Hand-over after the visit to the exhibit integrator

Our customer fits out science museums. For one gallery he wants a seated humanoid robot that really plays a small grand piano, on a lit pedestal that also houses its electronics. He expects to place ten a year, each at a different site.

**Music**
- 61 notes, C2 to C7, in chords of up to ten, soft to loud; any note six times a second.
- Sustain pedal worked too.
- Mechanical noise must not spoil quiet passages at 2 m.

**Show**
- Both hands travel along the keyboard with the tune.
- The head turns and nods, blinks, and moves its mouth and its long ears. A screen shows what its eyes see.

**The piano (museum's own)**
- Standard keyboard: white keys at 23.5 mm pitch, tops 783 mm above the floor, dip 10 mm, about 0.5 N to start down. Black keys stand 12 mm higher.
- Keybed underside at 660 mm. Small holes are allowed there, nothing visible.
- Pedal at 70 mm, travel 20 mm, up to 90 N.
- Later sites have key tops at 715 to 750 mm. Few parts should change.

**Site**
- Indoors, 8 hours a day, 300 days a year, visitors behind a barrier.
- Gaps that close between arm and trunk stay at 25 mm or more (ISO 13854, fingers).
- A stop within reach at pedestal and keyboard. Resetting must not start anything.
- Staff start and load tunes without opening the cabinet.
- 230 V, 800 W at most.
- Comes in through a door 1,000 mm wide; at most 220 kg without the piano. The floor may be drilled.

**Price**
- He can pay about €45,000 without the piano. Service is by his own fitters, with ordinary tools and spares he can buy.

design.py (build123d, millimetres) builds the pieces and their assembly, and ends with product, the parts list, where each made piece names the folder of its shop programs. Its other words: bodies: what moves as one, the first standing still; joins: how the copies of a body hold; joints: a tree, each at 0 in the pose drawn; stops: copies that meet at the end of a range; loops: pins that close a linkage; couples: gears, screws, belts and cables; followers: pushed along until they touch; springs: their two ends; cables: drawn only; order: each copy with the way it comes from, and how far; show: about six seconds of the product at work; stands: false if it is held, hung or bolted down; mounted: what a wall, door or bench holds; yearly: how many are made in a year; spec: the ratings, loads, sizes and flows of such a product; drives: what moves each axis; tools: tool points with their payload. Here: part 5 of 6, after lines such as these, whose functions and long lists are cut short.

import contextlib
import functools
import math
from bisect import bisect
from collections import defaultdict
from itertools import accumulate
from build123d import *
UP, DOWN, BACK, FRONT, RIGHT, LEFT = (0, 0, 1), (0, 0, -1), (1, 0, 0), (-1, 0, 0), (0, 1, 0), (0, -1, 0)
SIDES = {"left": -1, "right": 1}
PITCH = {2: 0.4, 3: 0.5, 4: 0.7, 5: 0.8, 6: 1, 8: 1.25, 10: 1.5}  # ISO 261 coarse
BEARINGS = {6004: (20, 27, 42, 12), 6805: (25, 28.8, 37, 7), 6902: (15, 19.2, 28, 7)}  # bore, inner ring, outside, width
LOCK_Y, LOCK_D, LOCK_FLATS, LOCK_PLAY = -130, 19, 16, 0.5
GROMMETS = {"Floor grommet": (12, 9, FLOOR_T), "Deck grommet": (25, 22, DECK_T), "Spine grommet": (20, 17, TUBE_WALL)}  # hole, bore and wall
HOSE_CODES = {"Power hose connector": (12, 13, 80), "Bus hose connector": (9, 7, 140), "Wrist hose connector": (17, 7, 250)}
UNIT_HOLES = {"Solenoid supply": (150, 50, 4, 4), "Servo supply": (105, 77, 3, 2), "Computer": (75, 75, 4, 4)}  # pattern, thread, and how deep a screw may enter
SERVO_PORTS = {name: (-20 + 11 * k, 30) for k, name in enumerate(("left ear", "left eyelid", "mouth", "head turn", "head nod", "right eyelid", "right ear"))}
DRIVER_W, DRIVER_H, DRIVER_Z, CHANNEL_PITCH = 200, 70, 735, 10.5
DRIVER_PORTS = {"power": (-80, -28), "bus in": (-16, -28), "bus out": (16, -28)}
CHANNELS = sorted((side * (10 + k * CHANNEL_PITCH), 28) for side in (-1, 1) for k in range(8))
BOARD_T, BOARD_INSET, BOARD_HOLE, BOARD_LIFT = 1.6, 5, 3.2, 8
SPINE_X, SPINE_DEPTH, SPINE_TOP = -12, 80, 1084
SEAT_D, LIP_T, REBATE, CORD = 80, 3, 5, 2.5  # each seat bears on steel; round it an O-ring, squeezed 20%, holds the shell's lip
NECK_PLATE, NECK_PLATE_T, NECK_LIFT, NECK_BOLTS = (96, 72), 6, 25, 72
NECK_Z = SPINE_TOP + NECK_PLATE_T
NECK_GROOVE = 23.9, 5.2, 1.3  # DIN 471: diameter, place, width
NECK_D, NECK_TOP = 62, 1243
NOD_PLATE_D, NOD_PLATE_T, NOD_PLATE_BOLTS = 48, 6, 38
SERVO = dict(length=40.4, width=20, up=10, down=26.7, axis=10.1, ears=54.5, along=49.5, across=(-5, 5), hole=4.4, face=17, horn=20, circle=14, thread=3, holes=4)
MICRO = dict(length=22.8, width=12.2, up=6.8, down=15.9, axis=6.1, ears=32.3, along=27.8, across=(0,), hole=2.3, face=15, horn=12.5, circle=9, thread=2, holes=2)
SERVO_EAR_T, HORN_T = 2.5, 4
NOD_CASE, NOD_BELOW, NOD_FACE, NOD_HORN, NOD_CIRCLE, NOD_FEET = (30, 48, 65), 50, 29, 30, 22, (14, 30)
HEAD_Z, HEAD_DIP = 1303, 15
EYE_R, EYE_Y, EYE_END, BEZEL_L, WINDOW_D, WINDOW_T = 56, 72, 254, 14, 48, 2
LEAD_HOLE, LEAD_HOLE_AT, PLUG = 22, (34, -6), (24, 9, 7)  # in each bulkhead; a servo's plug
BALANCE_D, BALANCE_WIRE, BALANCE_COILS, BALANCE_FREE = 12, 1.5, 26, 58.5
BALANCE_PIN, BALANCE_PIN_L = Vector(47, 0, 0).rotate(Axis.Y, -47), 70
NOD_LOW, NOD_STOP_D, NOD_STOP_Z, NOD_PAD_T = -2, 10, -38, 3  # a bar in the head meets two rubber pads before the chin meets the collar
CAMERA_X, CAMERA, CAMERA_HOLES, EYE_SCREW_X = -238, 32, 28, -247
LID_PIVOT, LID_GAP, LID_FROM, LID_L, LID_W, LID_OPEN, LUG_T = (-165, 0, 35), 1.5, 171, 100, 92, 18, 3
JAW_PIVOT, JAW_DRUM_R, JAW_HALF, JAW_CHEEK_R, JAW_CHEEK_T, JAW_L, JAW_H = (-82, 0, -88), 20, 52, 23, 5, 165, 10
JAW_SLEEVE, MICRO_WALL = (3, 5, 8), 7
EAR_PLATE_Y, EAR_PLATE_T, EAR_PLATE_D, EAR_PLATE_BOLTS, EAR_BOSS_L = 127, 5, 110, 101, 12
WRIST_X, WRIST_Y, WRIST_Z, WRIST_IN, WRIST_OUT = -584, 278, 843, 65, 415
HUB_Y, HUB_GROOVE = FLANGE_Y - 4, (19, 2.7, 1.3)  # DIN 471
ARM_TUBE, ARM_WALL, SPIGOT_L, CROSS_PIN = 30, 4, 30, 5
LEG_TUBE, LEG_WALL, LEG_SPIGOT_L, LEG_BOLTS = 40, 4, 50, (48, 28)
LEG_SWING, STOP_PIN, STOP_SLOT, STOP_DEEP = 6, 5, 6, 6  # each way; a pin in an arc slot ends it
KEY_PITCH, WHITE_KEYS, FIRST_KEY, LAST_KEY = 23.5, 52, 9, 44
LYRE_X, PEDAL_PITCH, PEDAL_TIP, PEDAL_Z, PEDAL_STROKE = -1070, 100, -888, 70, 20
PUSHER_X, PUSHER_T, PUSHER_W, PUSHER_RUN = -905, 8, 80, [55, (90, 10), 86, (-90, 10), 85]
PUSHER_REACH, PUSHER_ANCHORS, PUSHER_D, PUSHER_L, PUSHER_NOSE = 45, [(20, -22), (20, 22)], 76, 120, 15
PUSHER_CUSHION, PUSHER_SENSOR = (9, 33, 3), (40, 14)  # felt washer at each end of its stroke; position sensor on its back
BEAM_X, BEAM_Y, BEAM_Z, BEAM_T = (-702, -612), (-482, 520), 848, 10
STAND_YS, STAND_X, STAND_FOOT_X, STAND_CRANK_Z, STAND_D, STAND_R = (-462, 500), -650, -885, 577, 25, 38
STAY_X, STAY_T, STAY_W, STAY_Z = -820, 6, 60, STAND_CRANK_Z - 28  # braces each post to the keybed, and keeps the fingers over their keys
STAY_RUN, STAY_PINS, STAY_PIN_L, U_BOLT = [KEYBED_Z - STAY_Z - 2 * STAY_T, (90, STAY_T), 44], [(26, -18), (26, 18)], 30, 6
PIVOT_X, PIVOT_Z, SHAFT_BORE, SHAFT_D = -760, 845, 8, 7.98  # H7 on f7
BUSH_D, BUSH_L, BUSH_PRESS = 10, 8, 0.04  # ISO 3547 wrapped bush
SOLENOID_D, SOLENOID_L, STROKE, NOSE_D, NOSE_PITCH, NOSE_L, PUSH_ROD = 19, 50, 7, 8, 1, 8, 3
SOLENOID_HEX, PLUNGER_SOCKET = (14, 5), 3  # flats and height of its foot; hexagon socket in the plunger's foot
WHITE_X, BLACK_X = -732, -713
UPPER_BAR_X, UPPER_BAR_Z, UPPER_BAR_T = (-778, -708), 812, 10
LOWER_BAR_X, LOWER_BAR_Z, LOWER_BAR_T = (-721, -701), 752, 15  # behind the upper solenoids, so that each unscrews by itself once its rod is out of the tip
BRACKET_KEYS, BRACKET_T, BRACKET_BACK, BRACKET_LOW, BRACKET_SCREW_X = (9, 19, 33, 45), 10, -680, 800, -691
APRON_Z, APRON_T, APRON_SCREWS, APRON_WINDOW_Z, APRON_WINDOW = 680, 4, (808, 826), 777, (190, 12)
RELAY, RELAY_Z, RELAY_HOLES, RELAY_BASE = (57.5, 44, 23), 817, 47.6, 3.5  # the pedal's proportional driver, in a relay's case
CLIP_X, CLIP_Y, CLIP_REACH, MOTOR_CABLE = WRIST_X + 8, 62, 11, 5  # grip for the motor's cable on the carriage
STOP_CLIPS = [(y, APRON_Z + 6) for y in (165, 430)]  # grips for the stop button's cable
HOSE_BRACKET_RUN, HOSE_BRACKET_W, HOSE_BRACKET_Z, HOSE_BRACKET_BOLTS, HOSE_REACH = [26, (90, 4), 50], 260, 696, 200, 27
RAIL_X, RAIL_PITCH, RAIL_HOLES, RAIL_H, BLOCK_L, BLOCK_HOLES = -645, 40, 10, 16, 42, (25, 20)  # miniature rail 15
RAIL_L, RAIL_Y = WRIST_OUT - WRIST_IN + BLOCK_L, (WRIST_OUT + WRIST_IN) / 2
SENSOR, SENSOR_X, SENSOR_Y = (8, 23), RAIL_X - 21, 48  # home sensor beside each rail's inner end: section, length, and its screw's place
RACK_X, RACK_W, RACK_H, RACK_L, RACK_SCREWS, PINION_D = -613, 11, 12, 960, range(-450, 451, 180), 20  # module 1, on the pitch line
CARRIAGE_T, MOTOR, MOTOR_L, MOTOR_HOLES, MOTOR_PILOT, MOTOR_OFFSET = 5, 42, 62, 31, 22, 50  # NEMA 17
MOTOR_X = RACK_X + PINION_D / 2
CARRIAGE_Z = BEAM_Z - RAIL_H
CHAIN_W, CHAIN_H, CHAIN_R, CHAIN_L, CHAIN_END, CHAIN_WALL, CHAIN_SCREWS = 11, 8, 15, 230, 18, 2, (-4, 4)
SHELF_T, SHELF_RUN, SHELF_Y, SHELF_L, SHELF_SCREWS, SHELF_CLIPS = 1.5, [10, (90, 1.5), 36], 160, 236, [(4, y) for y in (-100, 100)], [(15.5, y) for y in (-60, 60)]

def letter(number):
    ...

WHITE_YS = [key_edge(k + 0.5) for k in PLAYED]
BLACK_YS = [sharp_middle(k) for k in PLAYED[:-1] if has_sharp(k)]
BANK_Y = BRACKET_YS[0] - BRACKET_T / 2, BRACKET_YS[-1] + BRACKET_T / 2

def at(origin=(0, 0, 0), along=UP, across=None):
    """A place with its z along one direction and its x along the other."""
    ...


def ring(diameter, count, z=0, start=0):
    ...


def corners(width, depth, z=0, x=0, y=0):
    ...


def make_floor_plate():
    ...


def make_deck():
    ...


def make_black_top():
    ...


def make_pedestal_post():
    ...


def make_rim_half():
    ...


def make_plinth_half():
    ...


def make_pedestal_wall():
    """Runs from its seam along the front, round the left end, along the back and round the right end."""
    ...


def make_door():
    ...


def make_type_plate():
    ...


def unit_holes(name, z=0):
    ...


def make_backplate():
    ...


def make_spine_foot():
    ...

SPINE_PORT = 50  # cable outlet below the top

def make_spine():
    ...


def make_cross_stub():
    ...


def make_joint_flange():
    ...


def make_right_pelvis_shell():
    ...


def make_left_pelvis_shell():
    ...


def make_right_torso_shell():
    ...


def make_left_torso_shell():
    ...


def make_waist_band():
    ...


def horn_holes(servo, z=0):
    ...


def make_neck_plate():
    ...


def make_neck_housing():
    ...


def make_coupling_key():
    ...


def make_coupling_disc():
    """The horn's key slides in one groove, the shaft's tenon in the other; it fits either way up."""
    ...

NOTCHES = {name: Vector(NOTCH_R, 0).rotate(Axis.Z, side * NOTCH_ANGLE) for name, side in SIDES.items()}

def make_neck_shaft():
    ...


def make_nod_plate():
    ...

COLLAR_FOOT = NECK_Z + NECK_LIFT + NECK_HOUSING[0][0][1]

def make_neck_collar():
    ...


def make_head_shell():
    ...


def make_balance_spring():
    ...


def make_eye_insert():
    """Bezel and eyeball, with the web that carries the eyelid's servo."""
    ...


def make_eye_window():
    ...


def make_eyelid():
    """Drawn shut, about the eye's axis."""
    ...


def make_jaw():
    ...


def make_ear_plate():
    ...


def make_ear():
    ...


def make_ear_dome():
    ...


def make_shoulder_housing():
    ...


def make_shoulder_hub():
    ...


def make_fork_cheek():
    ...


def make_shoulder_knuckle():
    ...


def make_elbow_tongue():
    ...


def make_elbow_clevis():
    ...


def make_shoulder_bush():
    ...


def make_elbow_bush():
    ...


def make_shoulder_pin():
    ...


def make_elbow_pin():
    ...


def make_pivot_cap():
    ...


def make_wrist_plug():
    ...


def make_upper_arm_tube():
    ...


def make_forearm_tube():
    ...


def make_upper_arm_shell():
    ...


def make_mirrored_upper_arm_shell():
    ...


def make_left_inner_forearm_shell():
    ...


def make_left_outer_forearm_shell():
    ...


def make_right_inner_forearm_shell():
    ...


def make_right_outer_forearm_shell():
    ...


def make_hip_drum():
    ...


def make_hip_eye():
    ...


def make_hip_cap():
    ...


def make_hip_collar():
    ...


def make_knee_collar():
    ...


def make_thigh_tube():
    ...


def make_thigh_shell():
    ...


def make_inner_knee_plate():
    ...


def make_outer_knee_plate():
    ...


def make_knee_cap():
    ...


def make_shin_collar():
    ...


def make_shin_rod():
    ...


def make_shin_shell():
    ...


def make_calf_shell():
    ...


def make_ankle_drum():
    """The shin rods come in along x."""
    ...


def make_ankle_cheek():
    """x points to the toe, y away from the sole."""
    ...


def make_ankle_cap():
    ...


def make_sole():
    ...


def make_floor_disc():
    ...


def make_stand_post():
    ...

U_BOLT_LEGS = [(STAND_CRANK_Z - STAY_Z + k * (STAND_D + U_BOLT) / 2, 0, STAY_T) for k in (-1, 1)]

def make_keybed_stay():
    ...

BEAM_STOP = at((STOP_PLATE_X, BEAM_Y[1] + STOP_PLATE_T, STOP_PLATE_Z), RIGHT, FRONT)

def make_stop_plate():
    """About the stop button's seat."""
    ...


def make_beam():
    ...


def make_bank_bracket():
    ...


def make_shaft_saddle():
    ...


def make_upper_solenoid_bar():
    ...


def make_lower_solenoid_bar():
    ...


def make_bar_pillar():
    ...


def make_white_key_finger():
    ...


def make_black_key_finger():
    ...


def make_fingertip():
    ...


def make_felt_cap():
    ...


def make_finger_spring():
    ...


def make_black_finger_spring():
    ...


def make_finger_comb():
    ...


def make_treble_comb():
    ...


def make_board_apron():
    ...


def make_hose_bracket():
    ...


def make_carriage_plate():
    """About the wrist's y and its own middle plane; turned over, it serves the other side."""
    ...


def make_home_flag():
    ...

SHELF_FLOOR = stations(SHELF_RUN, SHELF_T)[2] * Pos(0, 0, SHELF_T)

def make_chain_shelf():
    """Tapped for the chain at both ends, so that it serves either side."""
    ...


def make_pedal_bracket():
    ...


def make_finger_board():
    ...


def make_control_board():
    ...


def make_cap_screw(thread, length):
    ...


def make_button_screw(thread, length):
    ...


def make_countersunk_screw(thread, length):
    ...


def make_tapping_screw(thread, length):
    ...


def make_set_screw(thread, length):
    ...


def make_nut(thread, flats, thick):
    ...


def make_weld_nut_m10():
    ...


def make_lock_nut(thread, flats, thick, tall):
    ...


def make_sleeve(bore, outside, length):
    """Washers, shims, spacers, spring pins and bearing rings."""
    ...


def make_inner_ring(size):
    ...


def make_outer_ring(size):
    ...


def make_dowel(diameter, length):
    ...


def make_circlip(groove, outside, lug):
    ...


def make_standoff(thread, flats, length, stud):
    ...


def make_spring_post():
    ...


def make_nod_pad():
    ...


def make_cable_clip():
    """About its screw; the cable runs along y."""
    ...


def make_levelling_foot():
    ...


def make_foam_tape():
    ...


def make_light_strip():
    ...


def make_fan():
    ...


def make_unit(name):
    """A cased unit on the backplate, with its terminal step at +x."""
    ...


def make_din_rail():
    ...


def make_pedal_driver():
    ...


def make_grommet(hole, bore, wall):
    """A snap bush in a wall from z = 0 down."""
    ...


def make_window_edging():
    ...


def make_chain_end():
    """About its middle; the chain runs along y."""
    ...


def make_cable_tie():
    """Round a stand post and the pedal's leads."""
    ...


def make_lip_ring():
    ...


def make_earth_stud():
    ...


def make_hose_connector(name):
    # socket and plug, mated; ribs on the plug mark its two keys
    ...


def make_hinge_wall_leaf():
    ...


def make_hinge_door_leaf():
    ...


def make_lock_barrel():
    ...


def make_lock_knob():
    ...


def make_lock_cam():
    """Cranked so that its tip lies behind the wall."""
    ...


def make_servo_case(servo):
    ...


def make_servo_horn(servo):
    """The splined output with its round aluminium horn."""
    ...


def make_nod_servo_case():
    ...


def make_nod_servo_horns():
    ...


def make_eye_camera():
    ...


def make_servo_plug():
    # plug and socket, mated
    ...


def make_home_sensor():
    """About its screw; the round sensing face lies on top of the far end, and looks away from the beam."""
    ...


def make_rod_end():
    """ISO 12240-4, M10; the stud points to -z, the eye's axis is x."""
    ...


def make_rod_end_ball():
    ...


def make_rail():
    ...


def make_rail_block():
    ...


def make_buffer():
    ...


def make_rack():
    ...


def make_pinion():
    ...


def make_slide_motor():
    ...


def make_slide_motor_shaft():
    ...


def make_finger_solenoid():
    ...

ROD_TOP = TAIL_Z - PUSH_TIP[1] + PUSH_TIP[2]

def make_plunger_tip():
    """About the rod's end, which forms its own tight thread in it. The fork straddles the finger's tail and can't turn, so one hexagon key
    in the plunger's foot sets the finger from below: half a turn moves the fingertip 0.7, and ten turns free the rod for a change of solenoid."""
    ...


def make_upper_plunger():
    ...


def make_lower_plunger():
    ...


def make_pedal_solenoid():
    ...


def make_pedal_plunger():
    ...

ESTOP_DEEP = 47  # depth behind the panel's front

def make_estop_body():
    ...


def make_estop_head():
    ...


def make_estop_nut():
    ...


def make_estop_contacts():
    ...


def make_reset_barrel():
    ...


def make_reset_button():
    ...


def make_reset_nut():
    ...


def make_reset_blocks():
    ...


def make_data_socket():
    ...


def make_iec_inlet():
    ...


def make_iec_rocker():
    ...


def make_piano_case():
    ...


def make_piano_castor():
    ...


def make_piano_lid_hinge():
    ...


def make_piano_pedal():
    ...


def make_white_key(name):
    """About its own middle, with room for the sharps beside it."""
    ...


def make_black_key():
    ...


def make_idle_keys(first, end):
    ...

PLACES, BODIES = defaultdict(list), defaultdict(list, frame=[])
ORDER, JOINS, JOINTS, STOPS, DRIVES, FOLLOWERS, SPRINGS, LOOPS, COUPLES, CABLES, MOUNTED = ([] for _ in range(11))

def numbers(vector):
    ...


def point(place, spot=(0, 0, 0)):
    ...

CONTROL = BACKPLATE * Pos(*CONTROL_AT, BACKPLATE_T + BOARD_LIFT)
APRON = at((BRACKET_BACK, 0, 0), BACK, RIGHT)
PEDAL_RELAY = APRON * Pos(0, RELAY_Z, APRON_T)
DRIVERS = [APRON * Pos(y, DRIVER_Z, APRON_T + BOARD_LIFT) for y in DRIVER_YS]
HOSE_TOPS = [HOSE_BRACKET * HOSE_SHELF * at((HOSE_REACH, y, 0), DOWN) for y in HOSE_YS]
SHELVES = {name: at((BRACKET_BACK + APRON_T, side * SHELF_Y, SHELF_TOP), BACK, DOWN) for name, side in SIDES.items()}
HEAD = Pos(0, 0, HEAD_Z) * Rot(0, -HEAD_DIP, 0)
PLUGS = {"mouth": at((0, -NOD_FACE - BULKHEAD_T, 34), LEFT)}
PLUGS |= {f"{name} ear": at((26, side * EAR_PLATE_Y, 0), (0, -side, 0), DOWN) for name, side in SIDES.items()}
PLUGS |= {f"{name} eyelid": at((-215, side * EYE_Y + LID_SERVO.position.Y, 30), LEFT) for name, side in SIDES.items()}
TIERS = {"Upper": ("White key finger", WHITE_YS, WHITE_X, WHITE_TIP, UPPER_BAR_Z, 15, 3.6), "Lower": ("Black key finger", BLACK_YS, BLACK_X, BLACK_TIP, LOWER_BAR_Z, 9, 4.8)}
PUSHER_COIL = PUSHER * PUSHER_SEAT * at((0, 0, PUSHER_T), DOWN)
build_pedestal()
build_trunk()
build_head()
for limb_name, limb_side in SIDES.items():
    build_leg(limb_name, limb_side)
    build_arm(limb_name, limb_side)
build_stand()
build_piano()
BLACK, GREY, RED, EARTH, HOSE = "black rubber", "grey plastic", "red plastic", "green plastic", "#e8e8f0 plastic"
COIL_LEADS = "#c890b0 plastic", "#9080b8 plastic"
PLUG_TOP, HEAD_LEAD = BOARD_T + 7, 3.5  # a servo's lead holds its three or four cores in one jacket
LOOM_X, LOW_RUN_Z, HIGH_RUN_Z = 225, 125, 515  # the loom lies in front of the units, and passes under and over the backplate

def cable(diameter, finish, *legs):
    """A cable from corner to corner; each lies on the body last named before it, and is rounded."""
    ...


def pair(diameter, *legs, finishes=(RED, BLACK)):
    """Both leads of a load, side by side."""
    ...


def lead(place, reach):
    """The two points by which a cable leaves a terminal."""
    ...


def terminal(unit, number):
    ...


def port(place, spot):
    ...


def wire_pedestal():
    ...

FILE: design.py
def wire_head():
    """Nine leads rise in the spine, three by three; eight go on through the two notches of the neck shaft, and five of these end in plugs in the head."""
    inside = lambda *spots: [point(HEAD, spot) for spot in spots]
    plug = lambda name, end: lead(HEAD * PLUGS[name] * at((end * PLUG[0] / 2, 0, PLUG[2] / 2), (end, 0, 0)), 14)
    outlet, servo_foot = SPINE_TOP - SPINE_PORT, EAR_PLATE_Y + EAR_PLATE_T - SERVO["down"]
    starts = {name: port(CONTROL, spot).position for name, spot in SERVO_PORTS.items()} | {f"{name} camera": terminal("Computer", 2 + side) for name, side in SIDES.items()}
    ends = {"mouth": plug("mouth", 1)[::-1]}
    tails = {"mouth": inside((-45, -42, 5), (-82, -30, -12), (-82, 9, -50), (-82, 9, -80), (-82, MICRO["face"] + MICRO["down"] - JAW_HALF, -80))}
    for name, side in SIDES.items():
        eye = side * EYE_Y
        ends[f"{name} ear"] = inside((26, side * 90, -30)) + plug(f"{name} ear", 1)[::-1]
        ends[f"{name} eyelid"] = inside((0, eye, 5), (-170, eye + 5, 14)) + plug(f"{name} eyelid", 1)[::-1]
        ends[f"{name} camera"] = inside((0, eye, -11.5), (CAMERA_X + 7, eye, -11.5))
        tails[f"{name} ear"] = inside((20, side * 85, 26), (-20, side * 85, 0), (-20, side * servo_foot, 0))
        tails[f"{name} eyelid"] = inside((-226, eye + 8, 16), (-200, eye + 30, 14), (-198, eye + 29, LID_PIVOT[2]), (LID_PIVOT[0] + MICRO["axis"] - MICRO["length"], eye + 29, LID_PIVOT[2]))
    for name, tail in tails.items():
        cable(HEAD_LEAD, BLACK, "head nod", *plug(name, -1), *tail)
    for k, name in enumerate(("left ear", "left camera", "left eyelid", "mouth", "head nod", "right eyelid", "right camera", "right ear", "head turn")):
        start, row, y, x = starts[name], 4 * (k % 3 - 1), 4 * (k // 3 - 1), 150
        rise = [start, (x + row, start.Y, start.Z), (x + row, start.Y, HIGH_RUN_Z + row), (SPINE_X + 50, y, HIGH_RUN_Z + row), (SPINE_X + row, y, HIGH_RUN_Z + row)]
        if name == "head turn":
            cable(HEAD_LEAD, BLACK, *rise, (SPINE_X + row, y, NECK_Z - SERVO["down"]))
            continue
        (hand, side), (du, dv, _) = list(SIDES.items())[k // 4], corners(HEAD_LEAD, HEAD_LEAD)[k % 4]
        u, v, _ = NOTCHES[hand] + (du, dv)
        neck = [(SPINE_X + row, y, outlet - row), (66 + row, y, outlet - row), (60, v / 2, COLLAR_FOOT + 43 - du), (u + 2, v * 0.7, COLLAR_FOOT + 43 - du),
                "head turn", (u, v, NECK_TOP - 30), (u, v, NECK_TOP + 18)]
        if name == "head nod":
            cable(HEAD_LEAD, BLACK, *rise, *neck, (NOD_CASE[0] / 2, v, HEAD_Z - 24))
        else:
            cable(HEAD_LEAD, BLACK, *rise, *neck, "head nod", *inside(*((LEAD_HOLE_AT[0] + du, side * w, LEAD_HOLE_AT[1] + dv) for w in (14, 52))), *ends[name])


def wire_bank():
    tails = [place * at((0, 0, -20), DOWN) for place in HOSE_TOPS]
    for k, place in enumerate(DRIVERS):
        pair(3, *lead(tails[0] * Pos(ring(10, 4)[k]), 36 + 5 * k), *lead(port(place, DRIVER_PORTS["power"]), 40)[::-1])
        source = port(DRIVERS[k - 1], DRIVER_PORTS["bus out"]) if k else tails[1]
        cable(3.5, GREY, *lead(source, 36), *lead(port(place, DRIVER_PORTS["bus in"]), 36)[::-1])
    fingers = sorted(WHITE_YS + BLACK_YS)
    for place, ys in zip(DRIVERS, (fingers[:15], fingers[15:31], fingers[31:46], fingers[46:])):
        for y, channel in zip(ys, CHANNELS):
            socket, clear = lead(port(place, channel), 16)
            x, z = (WHITE_X, UPPER_BAR_Z) if y in WHITE_YS else (BLACK_X, LOWER_BAR_Z)
            foot, under = x + SOLENOID_HEX[0] / 2 - 1.5, LOWER_BAR_Z - SOLENOID_L - 14
            coil = [(foot, y, z - SOLENOID_L), (foot, y, under), (BRACKET_BACK - 14, y, under), (BRACKET_BACK - 14, socket.Y, APRON_WINDOW_Z)]
            low = DRIVER_Z - 38 if abs(socket.Y) < HOSE_BRACKET_W / 2 + 5 else APRON_Z - 60
            slack = [(clear.X + 6, APRON_WINDOW_Z), (clear.X + 12, DRIVER_Z + 15), (clear.X + 40, low), (clear.X, low)]
            pair(1.4, *coil, *((u, socket.Y, w) for u, w in slack), clear, socket, finishes=COIL_LEADS)
    relay = [PEDAL_RELAY * Pos(spot) for spot in corners(44, 28, RELAY[2])]
    spare, set_point = lead(port(DRIVERS[2], CHANNELS[-1]), 22), lead(relay[2], 16)
    pair(1.4, *spare, (spare[1].X, set_point[1].Y, spare[1].Z), *set_point[::-1], finishes=COIL_LEADS)
    pair(3, *lead(tails[0], 60), (STAND_X + 33, relay[0].position.Y, DRIVER_Z + 25), *lead(relay[0], 36)[::-1])
    post, face = STAND_YS[1] - STAND_D / 2 - 3.4, BRACKET_BACK + APRON_T + MOTOR_CABLE / 2 + 1
    run = [*lead(PEDAL_RELAY * at((RELAY[0] / 2, -10, 8), BACK), 20), (face, 85, RELAY_Z), (face, 440, RELAY_Z), (STAND_X, post, RELAY_Z - 14), (STAND_X, post, STAND_CRANK_Z),
           (STAY_X, post - U_BOLT - 2, STAND_CRANK_Z), (STAND_FOOT_X, post, STAND_CRANK_Z), (STAND_FOOT_X, post, 45), (STAND_FOOT_X, post - 70, 4), (PUSHER_X, PEDAL_PITCH + 70, 4)]
    coil, sensor = ([(PUSHER_X, PEDAL_PITCH + y, PUSHER_COIL.position.Z + z) for y in (70, d / 2)] for d, z in ((PUSHER_D, 20), (PUSHER_SENSOR[0], PUSHER_L + PUSHER_SENSOR[1] / 2)))
    pair(2.4, *run, *coil)
    cable(1.8, GREY, *(Vector(spot) + (1.6, 0, 0) for spot in run), *sensor)
    stop = lead(BEAM_STOP * Pos(0, 0, -ESTOP_DEEP), -16)
    clipped = [point(APRON, (y, STOP_CLIPS[0][1] - CLIP_REACH, APRON_T + MOTOR_CABLE / 2 + 1)) for y in (stop[1].Y, HOSE_BRACKET_W / 2 + 5)]
    cable(MOTOR_CABLE, GREY, *stop, *clipped, (STAND_X + 9, 140, APRON_Z), (STAND_X + 9, 130, DRIVER_Z), *lead(tails[1] * Pos(4, 0, 0), 48)[::-1])
    for name, side in SIDES.items():
        level = BEAM_Z - SENSOR[0] / 2
        cable(3, BLACK, (SENSOR_X, side * (SENSOR_Y - 6), level), (SENSOR_X, side * 20, level), (RAIL_X + 9, side * 20, level), (RAIL_X + 9, side * 20, DRIVER_Z + 25), *lead(tails[2], 66)[::-1])
        wire_wrist(name, side, tails[2] * Pos(4 * side, 0, 0))


def wire_wrist(name, side, tail):
    """The motor's cable runs out along the shelf, back through the chain, and round the motor to its plug."""
    slide, floor, seat = f"{name} wrist slide", SHELVES[name] * SHELF_FLOOR, CARRIAGE_Z - CARRIAGE_T
    out = lambda *spots: [Vector(x, side * y, z) for x, y, z in spots]
    lane, _, low = point(floor, (SHELF_CLIPS[0][0] - CLIP_REACH, 0, MOTOR_CABLE / 2 + 1))
    lower, upper = floor.position.Z + CHAIN_WALL + MOTOR_CABLE / 2, seat - CHAIN_WALL - MOTOR_CABLE / 2
    cable(MOTOR_CABLE, BLACK, *lead(tail, 52), *out((RAIL_X + 9, 26, DRIVER_Z + 15), (RAIL_X + 9, 26, low - 8), (lane, 26, low - 1), (lane, 70, low), (lane, RAIL_Y + 50, low),
                                                    (RAIL_X + 9, RAIL_Y + 50, lower), (RAIL_X, RAIL_Y + 20, lower), (RAIL_X, RAIL_Y + CHAIN_END / 2, lower)))
    fixed, moving = RAIL_Y - CHAIN_END / 2, WRIST_Y - CHAIN_END / 2
    bend, middle = (fixed + moving + math.pi * CHAIN_R - CHAIN_L) / 2, seat - CHAIN_H / 2 - CHAIN_R
    links = [("frame", fixed, -1, (0, -side, 0)), ("frame", bend, -1, (0, -side, 0)), ("frame", bend - CHAIN_R, 0, UP), ("frame", bend, 1, (0, side, 0)), (slide, moving, 1, (0, side, 0))]
    CABLES.append({"d": CHAIN_H, "finish": "black plastic", "through": [[body, numbers((RAIL_X, side * y, middle + k * CHAIN_R)), numbers(heading)] for body, y, k, heading in links]})
    y, beside, clip, level = WRIST_Y + MOTOR_OFFSET, WRIST_Y + MOTOR_OFFSET - MOTOR / 2 - MOTOR_CABLE, CLIP_X + CLIP_REACH, seat - MOTOR_CABLE / 2 - 1
    plug, foot = MOTOR_X + MOTOR / 2 + 6, seat - MOTOR_L + 6
    cable(MOTOR_CABLE, BLACK, slide, *out((RAIL_X, moving + CHAIN_END, upper), (RAIL_X, beside, upper), (clip, beside, level), (clip, y + 50, level),
                                          (plug + 45, y + 50, foot + 15), (plug + 45, y, foot), (plug, y, foot)))


wire_pedestal()
wire_head()
wire_bank()

# Pieces
ALUMINIUM, SHEET_ALUMINIUM, STEEL, STAINLESS = "aluminium 6061-T6", "aluminium 5052-H32", "mild steel S235", "stainless steel 304"
WHITE, PEDESTAL_PAINT, POLISHED = "#f4f4f0 paint", "#dcdcd6 paint", "polished aluminium"
MADE = {
    (STEEL, PEDESTAL_PAINT): ["Floor plate", "Plinth half", "Pedestal post", "Deck", "Pedestal wall", "Rim half", "Door"],
    (STEEL, "black paint"): ["Spine foot", "Spine", "Cross stub", "Joint flange", "Neck plate", "Pedal bracket", "Keybed stay"],
    (STAINLESS, "stainless steel"): ["Type plate", "Chain shelf", "Coupling key", "Stand post", "Floor disc", "Shoulder pin", "Elbow pin", "Pivot cap", "Shoulder bush", "Elbow bush"],
    (STEEL, "yellow paint"): ["Stop plate"],
    (STEEL, "zinc steel"): ["Home flag"],
    ("acrylic", "#0c0c0e plastic"): ["Black top", "Eye window"],
    ("PA12", WHITE): ["Left pelvis shell", "Right pelvis shell", "Left torso shell", "Right torso shell", "Head shell", "Eye insert", "Eyelid", "Jaw", "Ear", "Ear dome",
                      "Upper arm shell", "Mirrored upper arm shell", "Left inner forearm shell", "Left outer forearm shell", "Right inner forearm shell", "Right outer forearm shell", "Thigh shell", "Shin shell", "Calf shell"],
    ("PA12", "black paint"): ["Waist band", "Neck collar"],
    ("PA12", "white plastic"): ["Plunger tip"],
    (ALUMINIUM, POLISHED): ["Shoulder housing", "Shoulder hub", "Fork cheek", "Shoulder knuckle", "Elbow tongue", "Elbow clevis", "Wrist plug", "Hip drum", "Hip eye", "Hip cap",
                            "Hip collar", "Knee collar", "Inner knee plate", "Outer knee plate", "Knee cap", "Shin collar", "Shin rod", "Ankle drum", "Ankle cheek", "Ankle cap"],
    (ALUMINIUM, "black anodised aluminium"): ["Neck shaft", "Nod plate", "Upper arm tube", "Forearm tube", "Thigh tube", "Carriage plate"],
    (ALUMINIUM, "aluminium"): ["Neck housing", "Shaft saddle", "Ear plate", "Beam", "Upper solenoid bar", "Lower solenoid bar", "Bar pillar", "White key finger", "Black key finger"],
    (ALUMINIUM, WHITE): ["Bank bracket"],
    (SHEET_ALUMINIUM, POLISHED): ["Sole"],
    (SHEET_ALUMINIUM, "aluminium"): ["Backplate", "Board apron", "Hose bracket"],
    ("acetal (POM)", "#d8d2c0 plastic"): ["Finger comb", "Treble comb", "Coupling disc"],
    ("rubber NBR", "#ecd9a0 plastic"): ["Fingertip"],
    ("felt", "#ecd9a0 felt"): ["Felt cap"],
    ("spring steel", "steel"): ["Finger spring", "Black finger spring"],
    ("FR4", "green plastic"): ["Finger board", "Control board"],
}


def thread(diameter, start, end, male=False, pitch=None):
    as_point = lambda p: numbers(p) if isinstance(p, (tuple, Vector)) else [0, 0, p]
    return {"male": male, "d": diameter, "pitch": pitch or PITCH[diameter], "from": as_point(start), "to": as_point(end)}


def threads(diameter, spots, along, depth):
    return [thread(diameter, tuple(spot), Vector(spot) + Vector(along) * depth) for spot in spots]


def bought(name, material, finish, grams=None, tapped=None, **more):
    return {"bought": name, "material": material, "finish": finish, **({"grams": grams} if grams else {}), **({"threads": tapped} if tapped else {}), **more}


SCREW_STANDARDS = {"Cap screw": "ISO4762", "Button screw": "ISO7380", "Countersunk screw": "ISO10642", "Tapping screw": "TAPPING", "Set screw": "ISO4026"}
SERVO_NAME = "hobby servo standard 60 g, digital, 270 deg, 2 N m, with potentiometer, its feedback lead and round horn"
MICRO_NAME = "hobby servo micro 13 g, metal gears, 0.18 N m, with potentiometer and round horn"
NOD_NAME = "dual-shaft robot servo 65 x 30 x 48, 6 V, 5.7 N m, with potentiometer, socket and two round horns"
STEPPER_NAME = "closed-loop NEMA 17 stepper motor 24 V, 0.55 N m, with driver, encoder, alarm output and screw-locked plug"
RAIL_NAME = f"profile rail and carriage miniature 15, standard, {RAIL_L} long, 4.61 kN"
RACK_NAME = f"rack and pinion set, module 1, 20 teeth, {RACK_L} long"
CHAIN_NAME = f"micro cable chain, 5 x 7 inside, bend radius {CHAIN_R}, {CHAIN_L} long, with two end brackets that grip the cores"
ROD_END_NAME = "spherical rod end ISO 12240-4 series K, male M10, 14 kN"
PUSHER_NAME = "tubular push solenoid 76 x 120, conical pole, 24 V 192 W at 25% duty, stroke 20, 100 N seated at 2.5 A, with felt end cushions, position sensor, return spring, diode, thermal cut-out and adjustable pad"
HINGE_NAME, LOCK_NAME, PIANO_NAME = "steel piano hinge 350 with 120 degree stop, one leaf drilled", "cam lock 19 x 12 with key-locked knob, cam 35", "compact grand piano, 88 keys"
STOP_NAME, INLET_NAME = "emergency stop button 22 mm, 40 mm head, twist release, 2 NC", "IEC appliance inlet with switch and fuse, C14, 10 A, snap-in, 2 mm"
BUTTON_NAMES = {(piece, colour): f"industrial push button 22 mm, momentary, flush, 1 NO, {colour}" for piece, colour in (("Reset button", "blue"), ("Start button", "green"))}
SOLENOID_NAMES = {tier: f"tubular push solenoid 19 x 50, 24 V 48 W at 10% duty, stroke {STROKE}, with hexagon foot, felt end washers, thermal cut-out, hexagon socket in the plunger and {rod} threaded rod" for tier, rod in zip(TIERS, ("short", "long"))}
UNIT_NAMES = {"Solenoid supply": ("enclosed power supply 230 V to 24 V 600 W, 25 A", "aluminium", 980), "Servo supply": ("enclosed power supply 230 V to 6 V 100 W, 17 A", "aluminium", 340),
              "Contactor": ("two-pole DC contactor 32 A with mirror contact, coil 24 V, for DIN rail", "grey plastic", 480), "Safety relay": ("two-channel safety relay 24 V with monitored reset input and feedback loop, for DIN rail", "yellow plastic", 200),
              "Fuse terminals": ("nine fuse terminals 6.2 wide for DIN rail, with fuses 5 x 20 of 1, 2, 2, 5 and five of 10 A", "grey plastic", 150), "Computer": ("fanless computer 24 V 15 W, VESA 75, with Ethernet and digital inputs, boots at power-on", "black paint", 300)}
UNIT_THREADS = {name: threads(size, unit_holes(name), UP, depth) for name, (_, _, size, depth) in UNIT_HOLES.items()}
PIECES = {
    **{name: {"folder": name.lower().replace(" ", "_"), "material": material, "finish": finish} for (material, finish), names in MADE.items() for name in names},
    **{name: {"bought": f"{SCREW_STANDARDS[kind]} {size}"} for name in PLACES for kind, _, size in [name.removesuffix(", thread lock").rpartition(" ")] if kind in SCREW_STANDARDS},
    **{f"Bearing {size} {ring_name} ring": {"bought": f"BEARING {size}"} for size in BEARINGS for ring_name in ("inner", "outer")},
    **{name: bought(sold, "electronics in a case", finish, grams, UNIT_THREADS.get(name)) for name, (sold, finish, grams) in UNIT_NAMES.items()},
    **{f"Spring pin 5x{length}": bought(f"spring pin ISO 8752 5 x {length}", "spring steel", "blackened steel") for length in (16, ARM_TUBE, LEG_TUBE, BALANCE_PIN_L)},
    **{name: bought(f"split nylon snap bush for a {hole} mm hole, bore {bore}, {wall} mm panel", "PA66", "black plastic", flexible=True) for name, (hole, bore, wall) in GROMMETS.items()},
    **{f"{tier} solenoid": bought(name, "steel and copper", "white paint", 75, [thread(NOSE_D, 0, NOSE_L, True, NOSE_PITCH)]) for tier, name in SOLENOID_NAMES.items()},
    **{f"{tier} plunger": bought(name, "steel", "steel", tapped=[thread(PUSH_ROD, ROD_TOP - TIERS[tier][4] - 8, ROD_TOP - TIERS[tier][4], True, -PITCH[PUSH_ROD])]) for tier, name in SOLENOID_NAMES.items()},
    **{name: bought(PIANO_NAME, "spruce", "white plastic") for name in (*(f"{letter(k)} key" for k in range(7)), "Bass keys", "Treble keys")},
    "Black key": bought(PIANO_NAME, "spruce", "black plastic"),
    "Piano case": bought(PIANO_NAME, "wood", "#0b0d0c paint", 100000, prop=True),
    "Piano castor": bought(PIANO_NAME, "brass", "brass", 700, prop=True),
    "Piano lid hinge": bought(PIANO_NAME, "brass", "brass", prop=True),
    "Piano pedal": bought(PIANO_NAME, "brass", "brass"),
    "Thin nut M10": {"bought": "ISO4035 M10"},
    "Lock nut M10": {"bought": "ISO7040 M10"},
    "Lock nut M4": {"bought": "ISO10511 M4"},
    "Lock nut M6": {"bought": "ISO7040 M6"},
    "U-bolt": bought(f"U-bolt M6 for {STAND_D} mm bar", "stainless steel", "stainless steel", tapped=[thread(U_BOLT, (x, 0, 0), (x, 0, STAY_T + 10), True) for x, _, _ in U_BOLT_LEGS]),
    "Balance spring": bought(f"extension spring with hooks, wire {BALANCE_WIRE}, outside {BALANCE_D}, free length {BALANCE_FREE}, {BALANCE_COILS} coils, 1.71 N/mm, initial tension 13 N, EN 10270-1 DH", "spring steel", "steel", 13),
    "Spring post": bought("anchor post for extension springs, M4, with cross hole", "steel", "zinc steel", tapped=[thread(4, 0, -NOD_PLATE_T, True)]),
    "Nod pad": {"bought": f"FOOT {NOD_STOP_D}x{NOD_PAD_T}"},
    "Servo plug": bought("keyed latching wire-to-wire connector, 4 poles 5 A, on an adhesive base", "PA66", "black plastic", 2),
    "Home sensor": bought("inductive proximity switch 8 x 8 x 23, flush, sensing face opposite its mounting face, 24 V, NPN, range 2.5", "PBT", "black plastic", 15),
    "Cable clip": bought("nylon P-clip for 5 mm cable, M3", "PA66", "black plastic"),
    "Lip ring": {"bought": f"ORING {SEAT_D}x{CORD}"},
    "Window edging": bought("rubber edge trim for 4 mm sheet, cut to length", "rubber", "black rubber"),
    "Cable tie": bought("cable tie 3.6 x 140, nylon, 180 N", "PA66", "white plastic", flexible=True),
    "Earth stud": bought("weld stud M4 x 10, ISO 13918 PT, steel 4.8, copper plated", STEEL, "copper", tapped=[thread(4, 2, 10, True)]),
    "DIN rail": bought("top-hat rail EN 60715, 35 x 7.5, cut to length", "steel", "zinc steel"),
    "Finger bush": bought("wrapped composite bush 8 x 10 x 8", "mild steel strip with sintered bronze and PTFE lining", "tin", 1.7),
    "Stand shim": bought("shim washer 10.5 x 25 x 1", "stainless steel", "stainless steel"),
    "Jaw sleeve": bought("spacer sleeve 3 x 5 x 8", "brass", "nickel"),
    "Pedal driver": bought("proportional solenoid driver 24 V 10 A, 20 kHz, with position loop, ramps and mean power limit; set point by pulse width, 3 to 32 V", "electronics in a case", "black plastic", 100),
    "Weld nut M10": bought("weld nut DIN 929 M10", "mild steel", "steel", tapped=[thread(10, 0, 8)]),
    "Panel nut M22": bought("panel nut M22 x 1.5", "brass", "nickel", tapped=[thread(22, 0, 5, pitch=1.5)]),
    "Circlip 20": bought("external circlip DIN 471 20", "spring steel", "blackened steel"),
    "Circlip 25": bought("external circlip DIN 471 25", "spring steel", "blackened steel"),
    "Standoff M3x8": bought("hexagon standoff M3 x 8, male and female", "brass", "brass", tapped=[thread(3, 0, -5, True), thread(3, 8, 2)]),
    "Standoff M4x25": bought("hexagon standoff M4 x 25, male and female", "steel", "zinc steel", tapped=[thread(4, 0, -6, True), thread(4, 25, 17)]),
    "Wrist spacer": bought("spacer sleeve 10 x 13 x 4", "stainless steel", "stainless steel"),
    "Earth ring terminal": bought("ring terminal M4, bare", "copper", "tin"),
    "Finger shaft": bought("precision shaft 8 f7, hardened and ground, cut to length", "hardened shaft steel", "ground steel"),
    "Levelling foot": bought("steel swivel machine foot with M10 stud 95 long and hexagon socket, base 80 with two anchor holes, 350 kg", "steel", "zinc steel", 330, [thread(10, 29, 124, True)]),
    "Foam tape": bought("double-sided acrylic foam tape 25 x 1, cut to length", "foam", "grey plastic", 7),
    "Light strip": bought("LED strip 24 V 20 W, blue, in silicone", "silicone", "#3355ff plastic"),
    "Fan": bought("fan 120 x 25, 24 V 3 W", "PBT", "black plastic", 150),
    "Mains inlet": bought(INLET_NAME, "PA6", "black plastic", 27),
    "Mains rocker": bought(INLET_NAME, "PC", "red plastic", 1.5),
    "Emergency stop button body": bought(STOP_NAME, "PA6", "black plastic", 14, [thread(22, -13, -0.5, True, 1.5)]),
    "Emergency stop button head": bought(STOP_NAME, "PA6", "red plastic", 14),
    "Emergency stop button nut": bought(STOP_NAME, "PA6", "grey plastic", 4, [thread(22, -8, -2, pitch=1.5)]),
    "Emergency stop button contacts": bought(STOP_NAME, "PA6", "grey plastic", 28),
    **{f"{piece} {part}": bought(sold, *made_of) for (piece, colour), sold in BUTTON_NAMES.items() for part, *made_of in (
        ("body", "PA66", "black plastic", 12, [thread(22, -1, -14, True, 1.5)]), ("head", "PC", f"{colour} plastic", 2.5),
        ("nut", "PA66", "grey plastic", 3, [thread(22, -2, -7, pitch=1.5)]), ("contacts", "PA66", "grey plastic", 19))},
    "Data socket": bought("RJ45 Ethernet panel coupler for a 22 mm hole", "PA66", "black plastic", 20, [thread(22, -1, -12, True, 1.5)]),
    **{name: bought(f"circular connector M22, {poles} poles {amperes} A, key coding {angle} deg, socket with plug and conduit adapter", "PA66", "dark grey plastic", 60, [thread(22, 0, -12, True, 1.5)])
       for name, (poles, amperes, angle) in HOSE_CODES.items()},
    "Hinge wall leaf": bought(HINGE_NAME, "mild steel", WHITE),
    "Hinge door leaf": bought(HINGE_NAME, "mild steel", WHITE),
    "Lock barrel": bought(LOCK_NAME, "zinc", "black paint", tapped=[thread(LOCK_D, 0, -12, True, 1)]),
    "Lock nut": bought(LOCK_NAME, "steel", "zinc steel", tapped=[thread(LOCK_D, 0, 3, pitch=1)]),
    "Lock knob": bought(LOCK_NAME, "zinc", "black paint", tapped=[thread(4, -14.5, -4.5)]),
    "Lock cam": bought(LOCK_NAME, "steel", "zinc steel"),
    "Servo case": bought(SERVO_NAME, "PA6-GF30", "black plastic", 59),
    "Servo horn": bought(SERVO_NAME, "aluminium", "aluminium", 4, threads(3, horn_holes(SERVO, SERVO["face"]), DOWN, HORN_T)),
    "Micro servo case": bought(MICRO_NAME, "PA6-GF30", "black plastic", 13),
    "Micro servo horn": bought(MICRO_NAME, "aluminium", "aluminium", 2, threads(2, horn_holes(MICRO, MICRO["face"]), DOWN, HORN_T)),
    "Nod servo case": bought(NOD_NAME, "aluminium", "black paint", 150, threads(3, corners(*NOD_FEET, -NOD_BELOW), UP, 7)),
    "Nod servo horns": bought(NOD_NAME, "aluminium", "aluminium", 22,
                              [t for side in (-1, 1) for t in threads(3, [(u, side * NOD_FACE, v) for u, v, _ in ring(NOD_CIRCLE, 4)], (0, -side, 0), 4.8)]),
    "Eye camera": bought("USB camera module 32 x 32 with M12 lens, 5 V", "FR4", "black plastic", 12),
    "Rod end": bought(ROD_END_NAME, "steel", "zinc steel", tapped=[thread(10, -48, -19, True)]),
    "Rod end ball": bought(ROD_END_NAME, "steel", "chrome"),
    "Rail": bought(RAIL_NAME, "steel", "ground steel"),
    "Rail block": bought(RAIL_NAME, "steel", "steel", 59, threads(3, corners(*BLOCK_HOLES, RAIL_H), DOWN, 4)),
    "Chain fixed end": bought(CHAIN_NAME, "PA66", "black plastic", 6),
    "Chain moving end": bought(CHAIN_NAME, "PA66", "black plastic", 6),
    "Buffer": bought("rubber buffer 12 x 15 with M4 stud", "rubber", "black rubber", tapped=[thread(4, 0, -8, True)]),
    "Rack": bought(RACK_NAME, "steel", "zinc steel"),
    "Pinion": bought(RACK_NAME, "brass", "brass", tapped=[thread(3, (2.5, 0, 21), (8, 0, 21))]),
    "Slide motor": bought(STEPPER_NAME, "steel", "black paint", 440, threads(3, corners(MOTOR_HOLES, MOTOR_HOLES), DOWN, 4.5)),
    "Slide motor shaft": bought(STEPPER_NAME, "stainless steel 303", "ground steel"),
    "Pedal solenoid": bought(PUSHER_NAME, "steel and copper", "zinc steel", 3000, [thread(22, 0, PUSHER_NOSE, True, 1.5)]),
    "Pedal plunger": bought(PUSHER_NAME, "steel", "steel"),
    "Pedal cushion": bought(PUSHER_NAME, "felt", "grey felt"),
}

CADENCE = [
    ("C2 G2 C3 E3 C6 E6 G6 C7", -130, 130, {"left ear": -150, "pedal pusher": PEDAL_STROKE}),
    ("Gs2 Ds3 Gs3 Ds5 Gs5 C6 Ds6", 60, -20, {"head turn": 25, "head nod": 28, "mouth": 15, "left eyelid": -LID_OPEN, "right eyelid": -LID_OPEN, "pedal pusher": 0}),
    ("F3 As3 D4 As4 D5 F5 As5", 200, -200, {"head turn": -25, "head nod": 14, "mouth": 0, "right ear": 105, "left eyelid": 5, "right eyelid": 5, "pedal pusher": PEDAL_STROKE}),
    ("G2 D3 G3 B3 D5 G5 B5 D6", 80, -60, {"head turn": 0, "head nod": 0, "mouth": 12, "left ear": -60, "pedal pusher": 0}),
    ("C2 C3 E3 G3 G5 C6 E6 G6", 0, 0, {"mouth": 0, "left ear": 0, "right ear": 0, "left eyelid": 0, "right eyelid": 0}),
]
SHOW = []
for chord, left, right, face_move in CADENCE:
    struck = [f"solenoid {name}" for name in chord.split()]
    SHOW += [{"move": {"left wrist slide": left, "right wrist slide": right, **face_move}, "seconds": 0.9},
             {"move": dict.fromkeys(struck, STROKE), "seconds": 0.25}, {"move": dict.fromkeys(struck, 0), "seconds": 0.25}]


def placed(piece, shape):
    return [place * shape for place in PLACES[piece]]


if __name__ == "__main__":
    assembly = Compound(children=[
        *placed("Floor plate", make_floor_plate()),  # Floor plate

        *placed("Weld nut M10", make_weld_nut_m10()),  # Weld nut M10
        *placed("Plinth half", make_plinth_half()),  # Plinth half
        *placed("Pedestal post", make_pedestal_post()),  # Pedestal post
        *placed("Deck", make_deck()),  # Deck
        *placed("Pedestal wall", make_pedestal_wall()),  # Pedestal wall
        *placed("Rim half", make_rim_half()),  # Rim half
        *placed("Levelling foot", make_levelling_foot()),  # Levelling foot
        *placed("Thin nut M10", make_nut(10, 16, 5)),  # Thin nut M10
        *placed("Light strip", make_light_strip()),  # Light strip
        *placed("Fan", make_fan()),  # Fan
        *placed("Cap screw M4x30, thread lock", make_cap_screw(4, 30)),  # Cap screw M4x30, thread lock
        *placed("Earth ring terminal", make_sleeve(4.3, 9, 1)),  # Earth ring terminal
        *placed("Button screw M4x8, thread lock", make_button_screw(4, 8)),  # Button screw M4x8, thread lock
        *placed("Floor grommet", make_grommet(*GROMMETS["Floor grommet"])),  # Floor grommet
        *placed("Deck grommet", make_grommet(*GROMMETS["Deck grommet"])),  # Deck grommet
        *placed("Power hose connector", make_hose_connector("Power hose connector")),  # Power hose connector
        *placed("Bus hose connector", make_hose_connector("Bus hose connector")),  # Bus hose connector
        *placed("Wrist hose connector", make_hose_connector("Wrist hose connector")),  # Wrist hose connector
        *placed("Panel nut M22", make_nut(22, 27, 5)),  # Panel nut M22
        *placed("Emergency stop button body", make_estop_body()),  # Emergency stop button body
        *placed("Emergency stop button head", make_estop_head()),  # Emergency stop button head
        *placed("Emergency stop button nut", make_estop_nut()),  # Emergency stop button nut
        *placed("Emergency stop button contacts", make_estop_contacts()),  # Emergency stop button contacts
        *placed("Reset button body", make_reset_barrel()),  # Reset button body
        *placed("Reset button head", make_reset_button()),  # Reset button head
        *placed("Reset button nut", make_reset_nut()),  # Reset button nut
        *placed("Reset button contacts", make_reset_blocks()),  # Reset button contacts
        *placed("Start button body", make_reset_barrel()),  # Start button body
        *placed("Start button head", make_reset_button()),  # Start button head
        *placed("Start button nut", make_reset_nut()),  # Start button nut
        *placed("Start button contacts", make_reset_blocks()),  # Start button contacts
        *placed("Data socket", make_data_socket()),  # Data socket
        *placed("Mains inlet", make_iec_inlet()),  # Mains inlet
        *placed("Mains rocker", make_iec_rocker()),  # Mains rocker
        *placed("Backplate", make_backplate()),  # Backplate
        *placed("DIN rail", make_din_rail()),  # DIN rail
        *placed("Button screw M4x6, thread lock", make_button_screw(4, 6)),  # Button screw M4x6, thread lock
        *placed("Solenoid supply", make_unit("Solenoid supply")),  # Solenoid supply
        *placed("Servo supply", make_unit("Servo supply")),  # Servo supply
        *placed("Cap screw M3x6, thread lock", make_cap_screw(3, 6)),  # Cap screw M3x6, thread lock
        *placed("Computer", make_unit("Computer")),  # Computer
        *placed("Contactor", make_unit("Contactor")),  # Contactor
        *placed("Safety relay", make_unit("Safety relay")),  # Safety relay
        *placed("Fuse terminals", make_unit("Fuse terminals")),  # Fuse terminals
        *placed("Standoff M3x8", make_standoff(3, 5.5, BOARD_LIFT, 5)),  # Standoff M3x8
        *placed("Control board", make_control_board()),  # Control board
        *placed("Door", make_door()),  # Door
        *placed("Hinge wall leaf", make_hinge_wall_leaf()),  # Hinge wall leaf
        *placed("Hinge door leaf", make_hinge_door_leaf()),  # Hinge door leaf
        *placed("Earth stud", make_earth_stud()),  # Earth stud
        *placed("Lock nut M4", make_lock_nut(4, 7, 3.2, 5)),  # Lock nut M4
        *placed("Lock barrel", make_lock_barrel()),  # Lock barrel
        *placed("Lock knob", make_lock_knob()),  # Lock knob
        *placed("Lock nut", make_nut(LOCK_D, 22, 3)),  # Lock nut
        *placed("Lock cam", make_lock_cam()),  # Lock cam
        *placed("Tapping screw 2.9x6.5", make_tapping_screw(2.9, 6.5)),  # Tapping screw 2.9x6.5
        *placed("Foam tape", make_foam_tape()),  # Foam tape
        *placed("Black top", make_black_top()),  # Black top
        *placed("Type plate", make_type_plate()),  # Type plate
        *placed("Spine foot", make_spine_foot()),  # Spine foot
        *placed("Spine", make_spine()),  # Spine
        *placed("Cross stub", make_cross_stub()),  # Cross stub
        *placed("Joint flange", make_joint_flange()),  # Joint flange
        *placed("Neck plate", make_neck_plate()),  # Neck plate
        *placed("Cap screw M10x25, thread lock", make_cap_screw(10, 25)),  # Cap screw M10x25, thread lock
        *placed("Spine grommet", make_grommet(*GROMMETS["Spine grommet"])),  # Spine grommet
        *placed("Servo case", make_servo_case(SERVO)),  # Servo case
        *placed("Servo horn", make_servo_horn(SERVO)),  # Servo horn
        *placed("Standoff M4x25", make_standoff(4, 7, NECK_LIFT, 6)),  # Standoff M4x25
        *placed("Neck housing", make_neck_housing()),  # Neck housing
        *placed("Bearing 6805 outer ring", make_outer_ring(6805)),  # Bearing 6805 outer ring
        *placed("Bearing 6805 inner ring", make_inner_ring(6805)),  # Bearing 6805 inner ring
        *placed("Coupling key", make_coupling_key()),  # Coupling key
        *placed("Countersunk screw M3x6, thread lock", make_countersunk_screw(3, 6)),  # Countersunk screw M3x6, thread lock
        *placed("Coupling disc", make_coupling_disc()),  # Coupling disc
        *placed("Neck shaft", make_neck_shaft()),  # Neck shaft
        *placed("Circlip 25", make_circlip(NECK_GROOVE[0], 28.6, 4.4)),  # Circlip 25
        *placed("Cap screw M4x12, thread lock", make_cap_screw(4, 12)),  # Cap screw M4x12, thread lock
        *placed("Neck collar", make_neck_collar()),  # Neck collar
        *placed("Cap screw M4x16, thread lock", make_cap_screw(4, 16)),  # Cap screw M4x16, thread lock
        *placed("Left pelvis shell", make_left_pelvis_shell()),  # Left pelvis shell
        *placed("Waist band", make_waist_band()),  # Waist band
        *placed("Hip drum", make_hip_drum()),  # Hip drum
        *placed("Lip ring", make_lip_ring()),  # Lip ring
        *placed("Cap screw M6x20, thread lock", make_cap_screw(6, 20)),  # Cap screw M6x20, thread lock
        *placed("Left torso shell", make_left_torso_shell()),  # Left torso shell
        *placed("Shoulder housing", make_shoulder_housing()),  # Shoulder housing
        *placed("Bearing 6004 outer ring", make_outer_ring(6004)),  # Bearing 6004 outer ring
        *placed("Bearing 6004 inner ring", make_inner_ring(6004)),  # Bearing 6004 inner ring
        *placed("Shoulder hub", make_shoulder_hub()),  # Shoulder hub
        *placed("Fork cheek", make_fork_cheek()),  # Fork cheek
        *placed("Cap screw M6x16, thread lock", make_cap_screw(6, 16)),  # Cap screw M6x16, thread lock
        *placed("Circlip 20", make_circlip(HUB_GROOVE[0], 24.2, 4)),  # Circlip 20
        *placed("Cap screw M5x30, thread lock", make_cap_screw(5, 30)),  # Cap screw M5x30, thread lock
        *placed("Right pelvis shell", make_right_pelvis_shell()),  # Right pelvis shell
        *placed("Right torso shell", make_right_torso_shell()),  # Right torso shell
        *placed("Nod servo case", make_nod_servo_case()),  # Nod servo case
        *placed("Nod servo horns", make_nod_servo_horns()),  # Nod servo horns
        *placed("Nod plate", make_nod_plate()),  # Nod plate
        *placed("Countersunk screw M3x12, thread lock", make_countersunk_screw(3, 12)),  # Countersunk screw M3x12, thread lock
        *placed("Nod pad", make_nod_pad()),  # Nod pad
        *placed("Spring post", make_spring_post()),  # Spring post
        *placed("Head shell", make_head_shell()),  # Head shell
        *placed("Spring pin 5x70", make_sleeve(3, CROSS_PIN, BALANCE_PIN_L)),  # Spring pin 5x70
        *placed("Balance spring", make_balance_spring()),  # Balance spring
        *placed("Servo plug", make_servo_plug()),  # Servo plug
        *placed("Cap screw M3x8, thread lock", make_cap_screw(3, 8)),  # Cap screw M3x8, thread lock
        *placed("Ear plate", make_ear_plate()),  # Ear plate
        *placed("Tapping screw 2.9x16", make_tapping_screw(2.9, 16)),  # Tapping screw 2.9x16
        *placed("Ear", make_ear()),  # Ear
        *placed("Ear dome", make_ear_dome()),  # Ear dome
        *placed("Tapping screw 2.9x9.5", make_tapping_screw(2.9, 9.5)),  # Tapping screw 2.9x9.5
        *placed("Eye insert", make_eye_insert()),  # Eye insert
        *placed("Eye window", make_eye_window()),  # Eye window
        *placed("Eye camera", make_eye_camera()),  # Eye camera
        *placed("Tapping screw 2.2x6.5", make_tapping_screw(2.2, 6.5)),  # Tapping screw 2.2x6.5
        *placed("Micro servo case", make_servo_case(MICRO)),  # Micro servo case
        *placed("Micro servo horn", make_servo_horn(MICRO)),  # Micro servo horn
        *placed("Tapping screw 2.2x9.5", make_tapping_screw(2.2, 9.5)),  # Tapping screw 2.2x9.5
        *placed("Eyelid", make_eyelid()),  # Eyelid
        *placed("Cap screw M2x6, thread lock", make_cap_screw(2, 6)),  # Cap screw M2x6, thread lock
        *placed("Jaw", make_jaw()),  # Jaw
        *placed("Jaw sleeve", make_sleeve(*JAW_SLEEVE)),  # Jaw sleeve
        *placed("Spring pin 5x16", make_sleeve(3, STOP_PIN, 16)),  # Spring pin 5x16
        *placed("Hip eye", make_hip_eye()),  # Hip eye
        *placed("Hip collar", make_hip_collar()),  # Hip collar
        *placed("Thigh tube", make_thigh_tube()),  # Thigh tube
        *placed("Inner knee plate", make_inner_knee_plate()),  # Inner knee plate
        *placed("Knee collar", make_knee_collar()),  # Knee collar
        *placed("Spring pin 5x40", make_sleeve(3, CROSS_PIN, LEG_TUBE)),  # Spring pin 5x40
        *placed("Thigh shell", make_thigh_shell()),  # Thigh shell
        *placed("Hip cap", make_hip_cap()),  # Hip cap
        *placed("Shin collar", make_shin_collar()),  # Shin collar
        *placed("Shin rod", make_shin_rod()),  # Shin rod
        *placed("Cap screw M8x20, thread lock", make_cap_screw(8, 20)),  # Cap screw M8x20, thread lock
        *placed("Outer knee plate", make_outer_knee_plate()),  # Outer knee plate
        *placed("Ankle drum", make_ankle_drum()),  # Ankle drum
        *placed("Knee cap", make_knee_cap()),  # Knee cap
        *placed("Cap screw M5x40, thread lock", make_cap_screw(5, 40)),  # Cap screw M5x40, thread lock
        *placed("Ankle cheek", make_ankle_cheek()),  # Ankle cheek
        *placed("Ankle cap", make_ankle_cap()),  # Ankle cap
        *placed("Sole", make_sole()),  # Sole
        *placed("Countersunk screw M5x20, thread lock", make_countersunk_screw(5, 20)),  # Countersunk screw M5x20, thread lock
        *placed("Shin shell", make_shin_shell()),  # Shin shell
        *placed("Calf shell", make_calf_shell()),  # Calf shell
        *placed("Shoulder knuckle", make_shoulder_knuckle()),  # Shoulder knuckle
        *placed("Bearing 6902 outer ring", make_outer_ring(6902)),  # Bearing 6902 outer ring
        *placed("Bearing 6902 inner ring", make_inner_ring(6902)),  # Bearing 6902 inner ring
        *placed("Shoulder bush", make_shoulder_bush()),  # Shoulder bush
        *placed("Upper arm tube", make_upper_arm_tube()),  # Upper arm tube
        *placed("Elbow tongue", make_elbow_tongue()),  # Elbow tongue
        *placed("Elbow bush", make_elbow_bush()),  # Elbow bush
        *placed("Spring pin 5x30", make_sleeve(3, CROSS_PIN, ARM_TUBE)),  # Spring pin 5x30
        *placed("Upper arm shell", make_upper_arm_shell()),  # Upper arm shell
        *placed("Mirrored upper arm shell", make_mirrored_upper_arm_shell()),  # Mirrored upper arm shell
        *placed("Shoulder pin", make_shoulder_pin()),  # Shoulder pin
        *placed("Pivot cap", make_pivot_cap()),  # Pivot cap
        *placed("Button screw M6x12, thread lock", make_button_screw(6, 12)),  # Button screw M6x12, thread lock
        *placed("Elbow clevis", make_elbow_clevis()),  # Elbow clevis
        *placed("Forearm tube", make_forearm_tube()),  # Forearm tube
        *placed("Wrist plug", make_wrist_plug()),  # Wrist plug
        *placed("Rod end", make_rod_end()),  # Rod end
        *placed("Rod end ball", make_rod_end_ball()),  # Rod end ball
        *placed("Left outer forearm shell", make_left_outer_forearm_shell()),  # Left outer forearm shell
        *placed("Left inner forearm shell", make_left_inner_forearm_shell()),  # Left inner forearm shell
        *placed("Right outer forearm shell", make_right_outer_forearm_shell()),  # Right outer forearm shell
        *placed("Right inner forearm shell", make_right_inner_forearm_shell()),  # Right inner forearm shell
        *placed("Elbow pin", make_elbow_pin()),  # Elbow pin
        *placed("Upper solenoid bar", make_upper_solenoid_bar()),  # Upper solenoid bar
        *placed("Bank bracket", make_bank_bracket()),  # Bank bracket
        *placed("Cap screw M5x20, thread lock", make_cap_screw(5, 20)),  # Cap screw M5x20, thread lock
        *placed("Finger comb", make_finger_comb()),  # Finger comb
        *placed("Treble comb", make_treble_comb()),  # Treble comb
        *placed("Shaft saddle", make_shaft_saddle()),  # Shaft saddle
        *placed("Upper solenoid", make_finger_solenoid()),  # Upper solenoid
        *placed("Upper plunger", make_upper_plunger()),  # Upper plunger
        *placed("Plunger tip", make_plunger_tip()),  # Plunger tip
        *placed("Bar pillar", make_bar_pillar()),  # Bar pillar
        *placed("Lower solenoid bar", make_lower_solenoid_bar()),  # Lower solenoid bar
        *placed("Cap screw M5x70, thread lock", make_cap_screw(5, 70)),  # Cap screw M5x70, thread lock
        *placed("Lower solenoid", make_finger_solenoid()),  # Lower solenoid
        *placed("Lower plunger", make_lower_plunger()),  # Lower plunger
        *placed("Finger spring", make_finger_spring()),  # Finger spring
        *placed("Black finger spring", make_black_finger_spring()),  # Black finger spring
        *placed("White key finger", make_white_key_finger()),  # White key finger
        *placed("Finger bush", make_sleeve(SHAFT_BORE + 0.02, BUSH_D + BUSH_PRESS, BUSH_L)),  # Finger bush
        *placed("Fingertip", make_fingertip()),  # Fingertip
        *placed("Felt cap", make_felt_cap()),  # Felt cap
        *placed("Black key finger", make_black_key_finger()),  # Black key finger
        *placed("Finger shaft", make_dowel(SHAFT_D, BANK_Y[1] - BANK_Y[0])),  # Finger shaft
        *placed("Set screw M4x8, thread lock", make_set_screw(4, 8)),  # Set screw M4x8, thread lock
        *placed("Board apron", make_board_apron()),  # Board apron
        *placed("Window edging", make_window_edging()),  # Window edging
        *placed("Pedal driver", make_pedal_driver()),  # Pedal driver
        *placed("Hose bracket", make_hose_bracket()),  # Hose bracket
        *placed("Finger board", make_finger_board()),  # Finger board
        *placed("Beam", make_beam()),  # Beam
        *placed("Rack", make_rack()),  # Rack
        *placed("Cap screw M3x12, thread lock", make_cap_screw(3, 12)),  # Cap screw M3x12, thread lock
        *placed("Rail", make_rail()),  # Rail
        *placed("Rail block", make_rail_block()),  # Rail block
        *placed("Buffer", make_buffer()),  # Buffer
        *placed("Home sensor", make_home_sensor()),  # Home sensor
        *placed("Cap screw M3x16, thread lock", make_cap_screw(3, 16)),  # Cap screw M3x16, thread lock
        *placed("Cable clip", make_cable_clip()),  # Cable clip
        *placed("Stop plate", make_stop_plate()),  # Stop plate
        *placed("Carriage plate", make_carriage_plate()),  # Carriage plate
        *placed("Home flag", make_home_flag()),  # Home flag
        *placed("Chain shelf", make_chain_shelf()),  # Chain shelf
        *placed("Chain fixed end", make_chain_end()),  # Chain fixed end
        *placed("Chain moving end", make_chain_end()),  # Chain moving end
        *placed("Slide motor", make_slide_motor()),  # Slide motor
        *placed("Slide motor shaft", make_slide_motor_shaft()),  # Slide motor shaft
        *placed("Pinion", make_pinion()),  # Pinion
        *placed("Set screw M3x5, thread lock", make_set_screw(3, 5)),  # Set screw M3x5, thread lock
        *placed("Stand shim", make_sleeve(10.5, STAND_D, 1)),  # Stand shim
        *placed("Stand post", make_stand_post()),  # Stand post
        *placed("Countersunk screw M10x30, thread lock", make_countersunk_screw(10, 30)),  # Countersunk screw M10x30, thread lock
        *placed("Floor disc", make_floor_disc()),  # Floor disc
        *placed("Cable tie", make_cable_tie()),  # Cable tie
        *placed("Wrist spacer", make_sleeve(10.1, 13, 4)),  # Wrist spacer
        *placed("Cap screw M10x40, thread lock", make_cap_screw(10, 40)),  # Cap screw M10x40, thread lock
        *placed("Lock nut M10", make_lock_nut(10, 16, 8.4, 11.4)),  # Lock nut M10
        *placed("Pedal bracket", make_pedal_bracket()),  # Pedal bracket
        *placed("Pedal solenoid", make_pedal_solenoid()),  # Pedal solenoid
        *placed("Pedal plunger", make_pedal_plunger()),  # Pedal plunger
        *placed("Pedal cushion", make_sleeve(*PUSHER_CUSHION)),  # Pedal cushion
        *placed("Piano castor", make_piano_castor()),  # Piano castor
        *placed("Piano case", make_piano_case()),  # Piano case
        *placed("Bass keys", make_idle_keys(0, FIRST_KEY)),  # Bass keys
        *placed("Treble keys", make_idle_keys(LAST_KEY + 1, WHITE_KEYS)),  # Treble keys
        *placed("Piano lid hinge", make_piano_lid_hinge()),  # Piano lid hinge
        *placed("Piano pedal", make_piano_pedal()),  # Piano pedal
        *placed("C key", make_white_key("C")),  # C key
        *placed("D key", make_white_key("D")),  # D key
        *placed("E key", make_white_key("E")),  # E key
        *placed("F key", make_white_key("F")),  # F key
        *placed("G key", make_white_key("G")),  # G key
        *placed("A key", make_white_key("A")),  # A key
        *placed("B key", make_white_key("B")),  # B key
        *placed("Black key", make_black_key()),  # Black key
        *placed("Keybed stay", make_keybed_stay()),  # Keybed stay
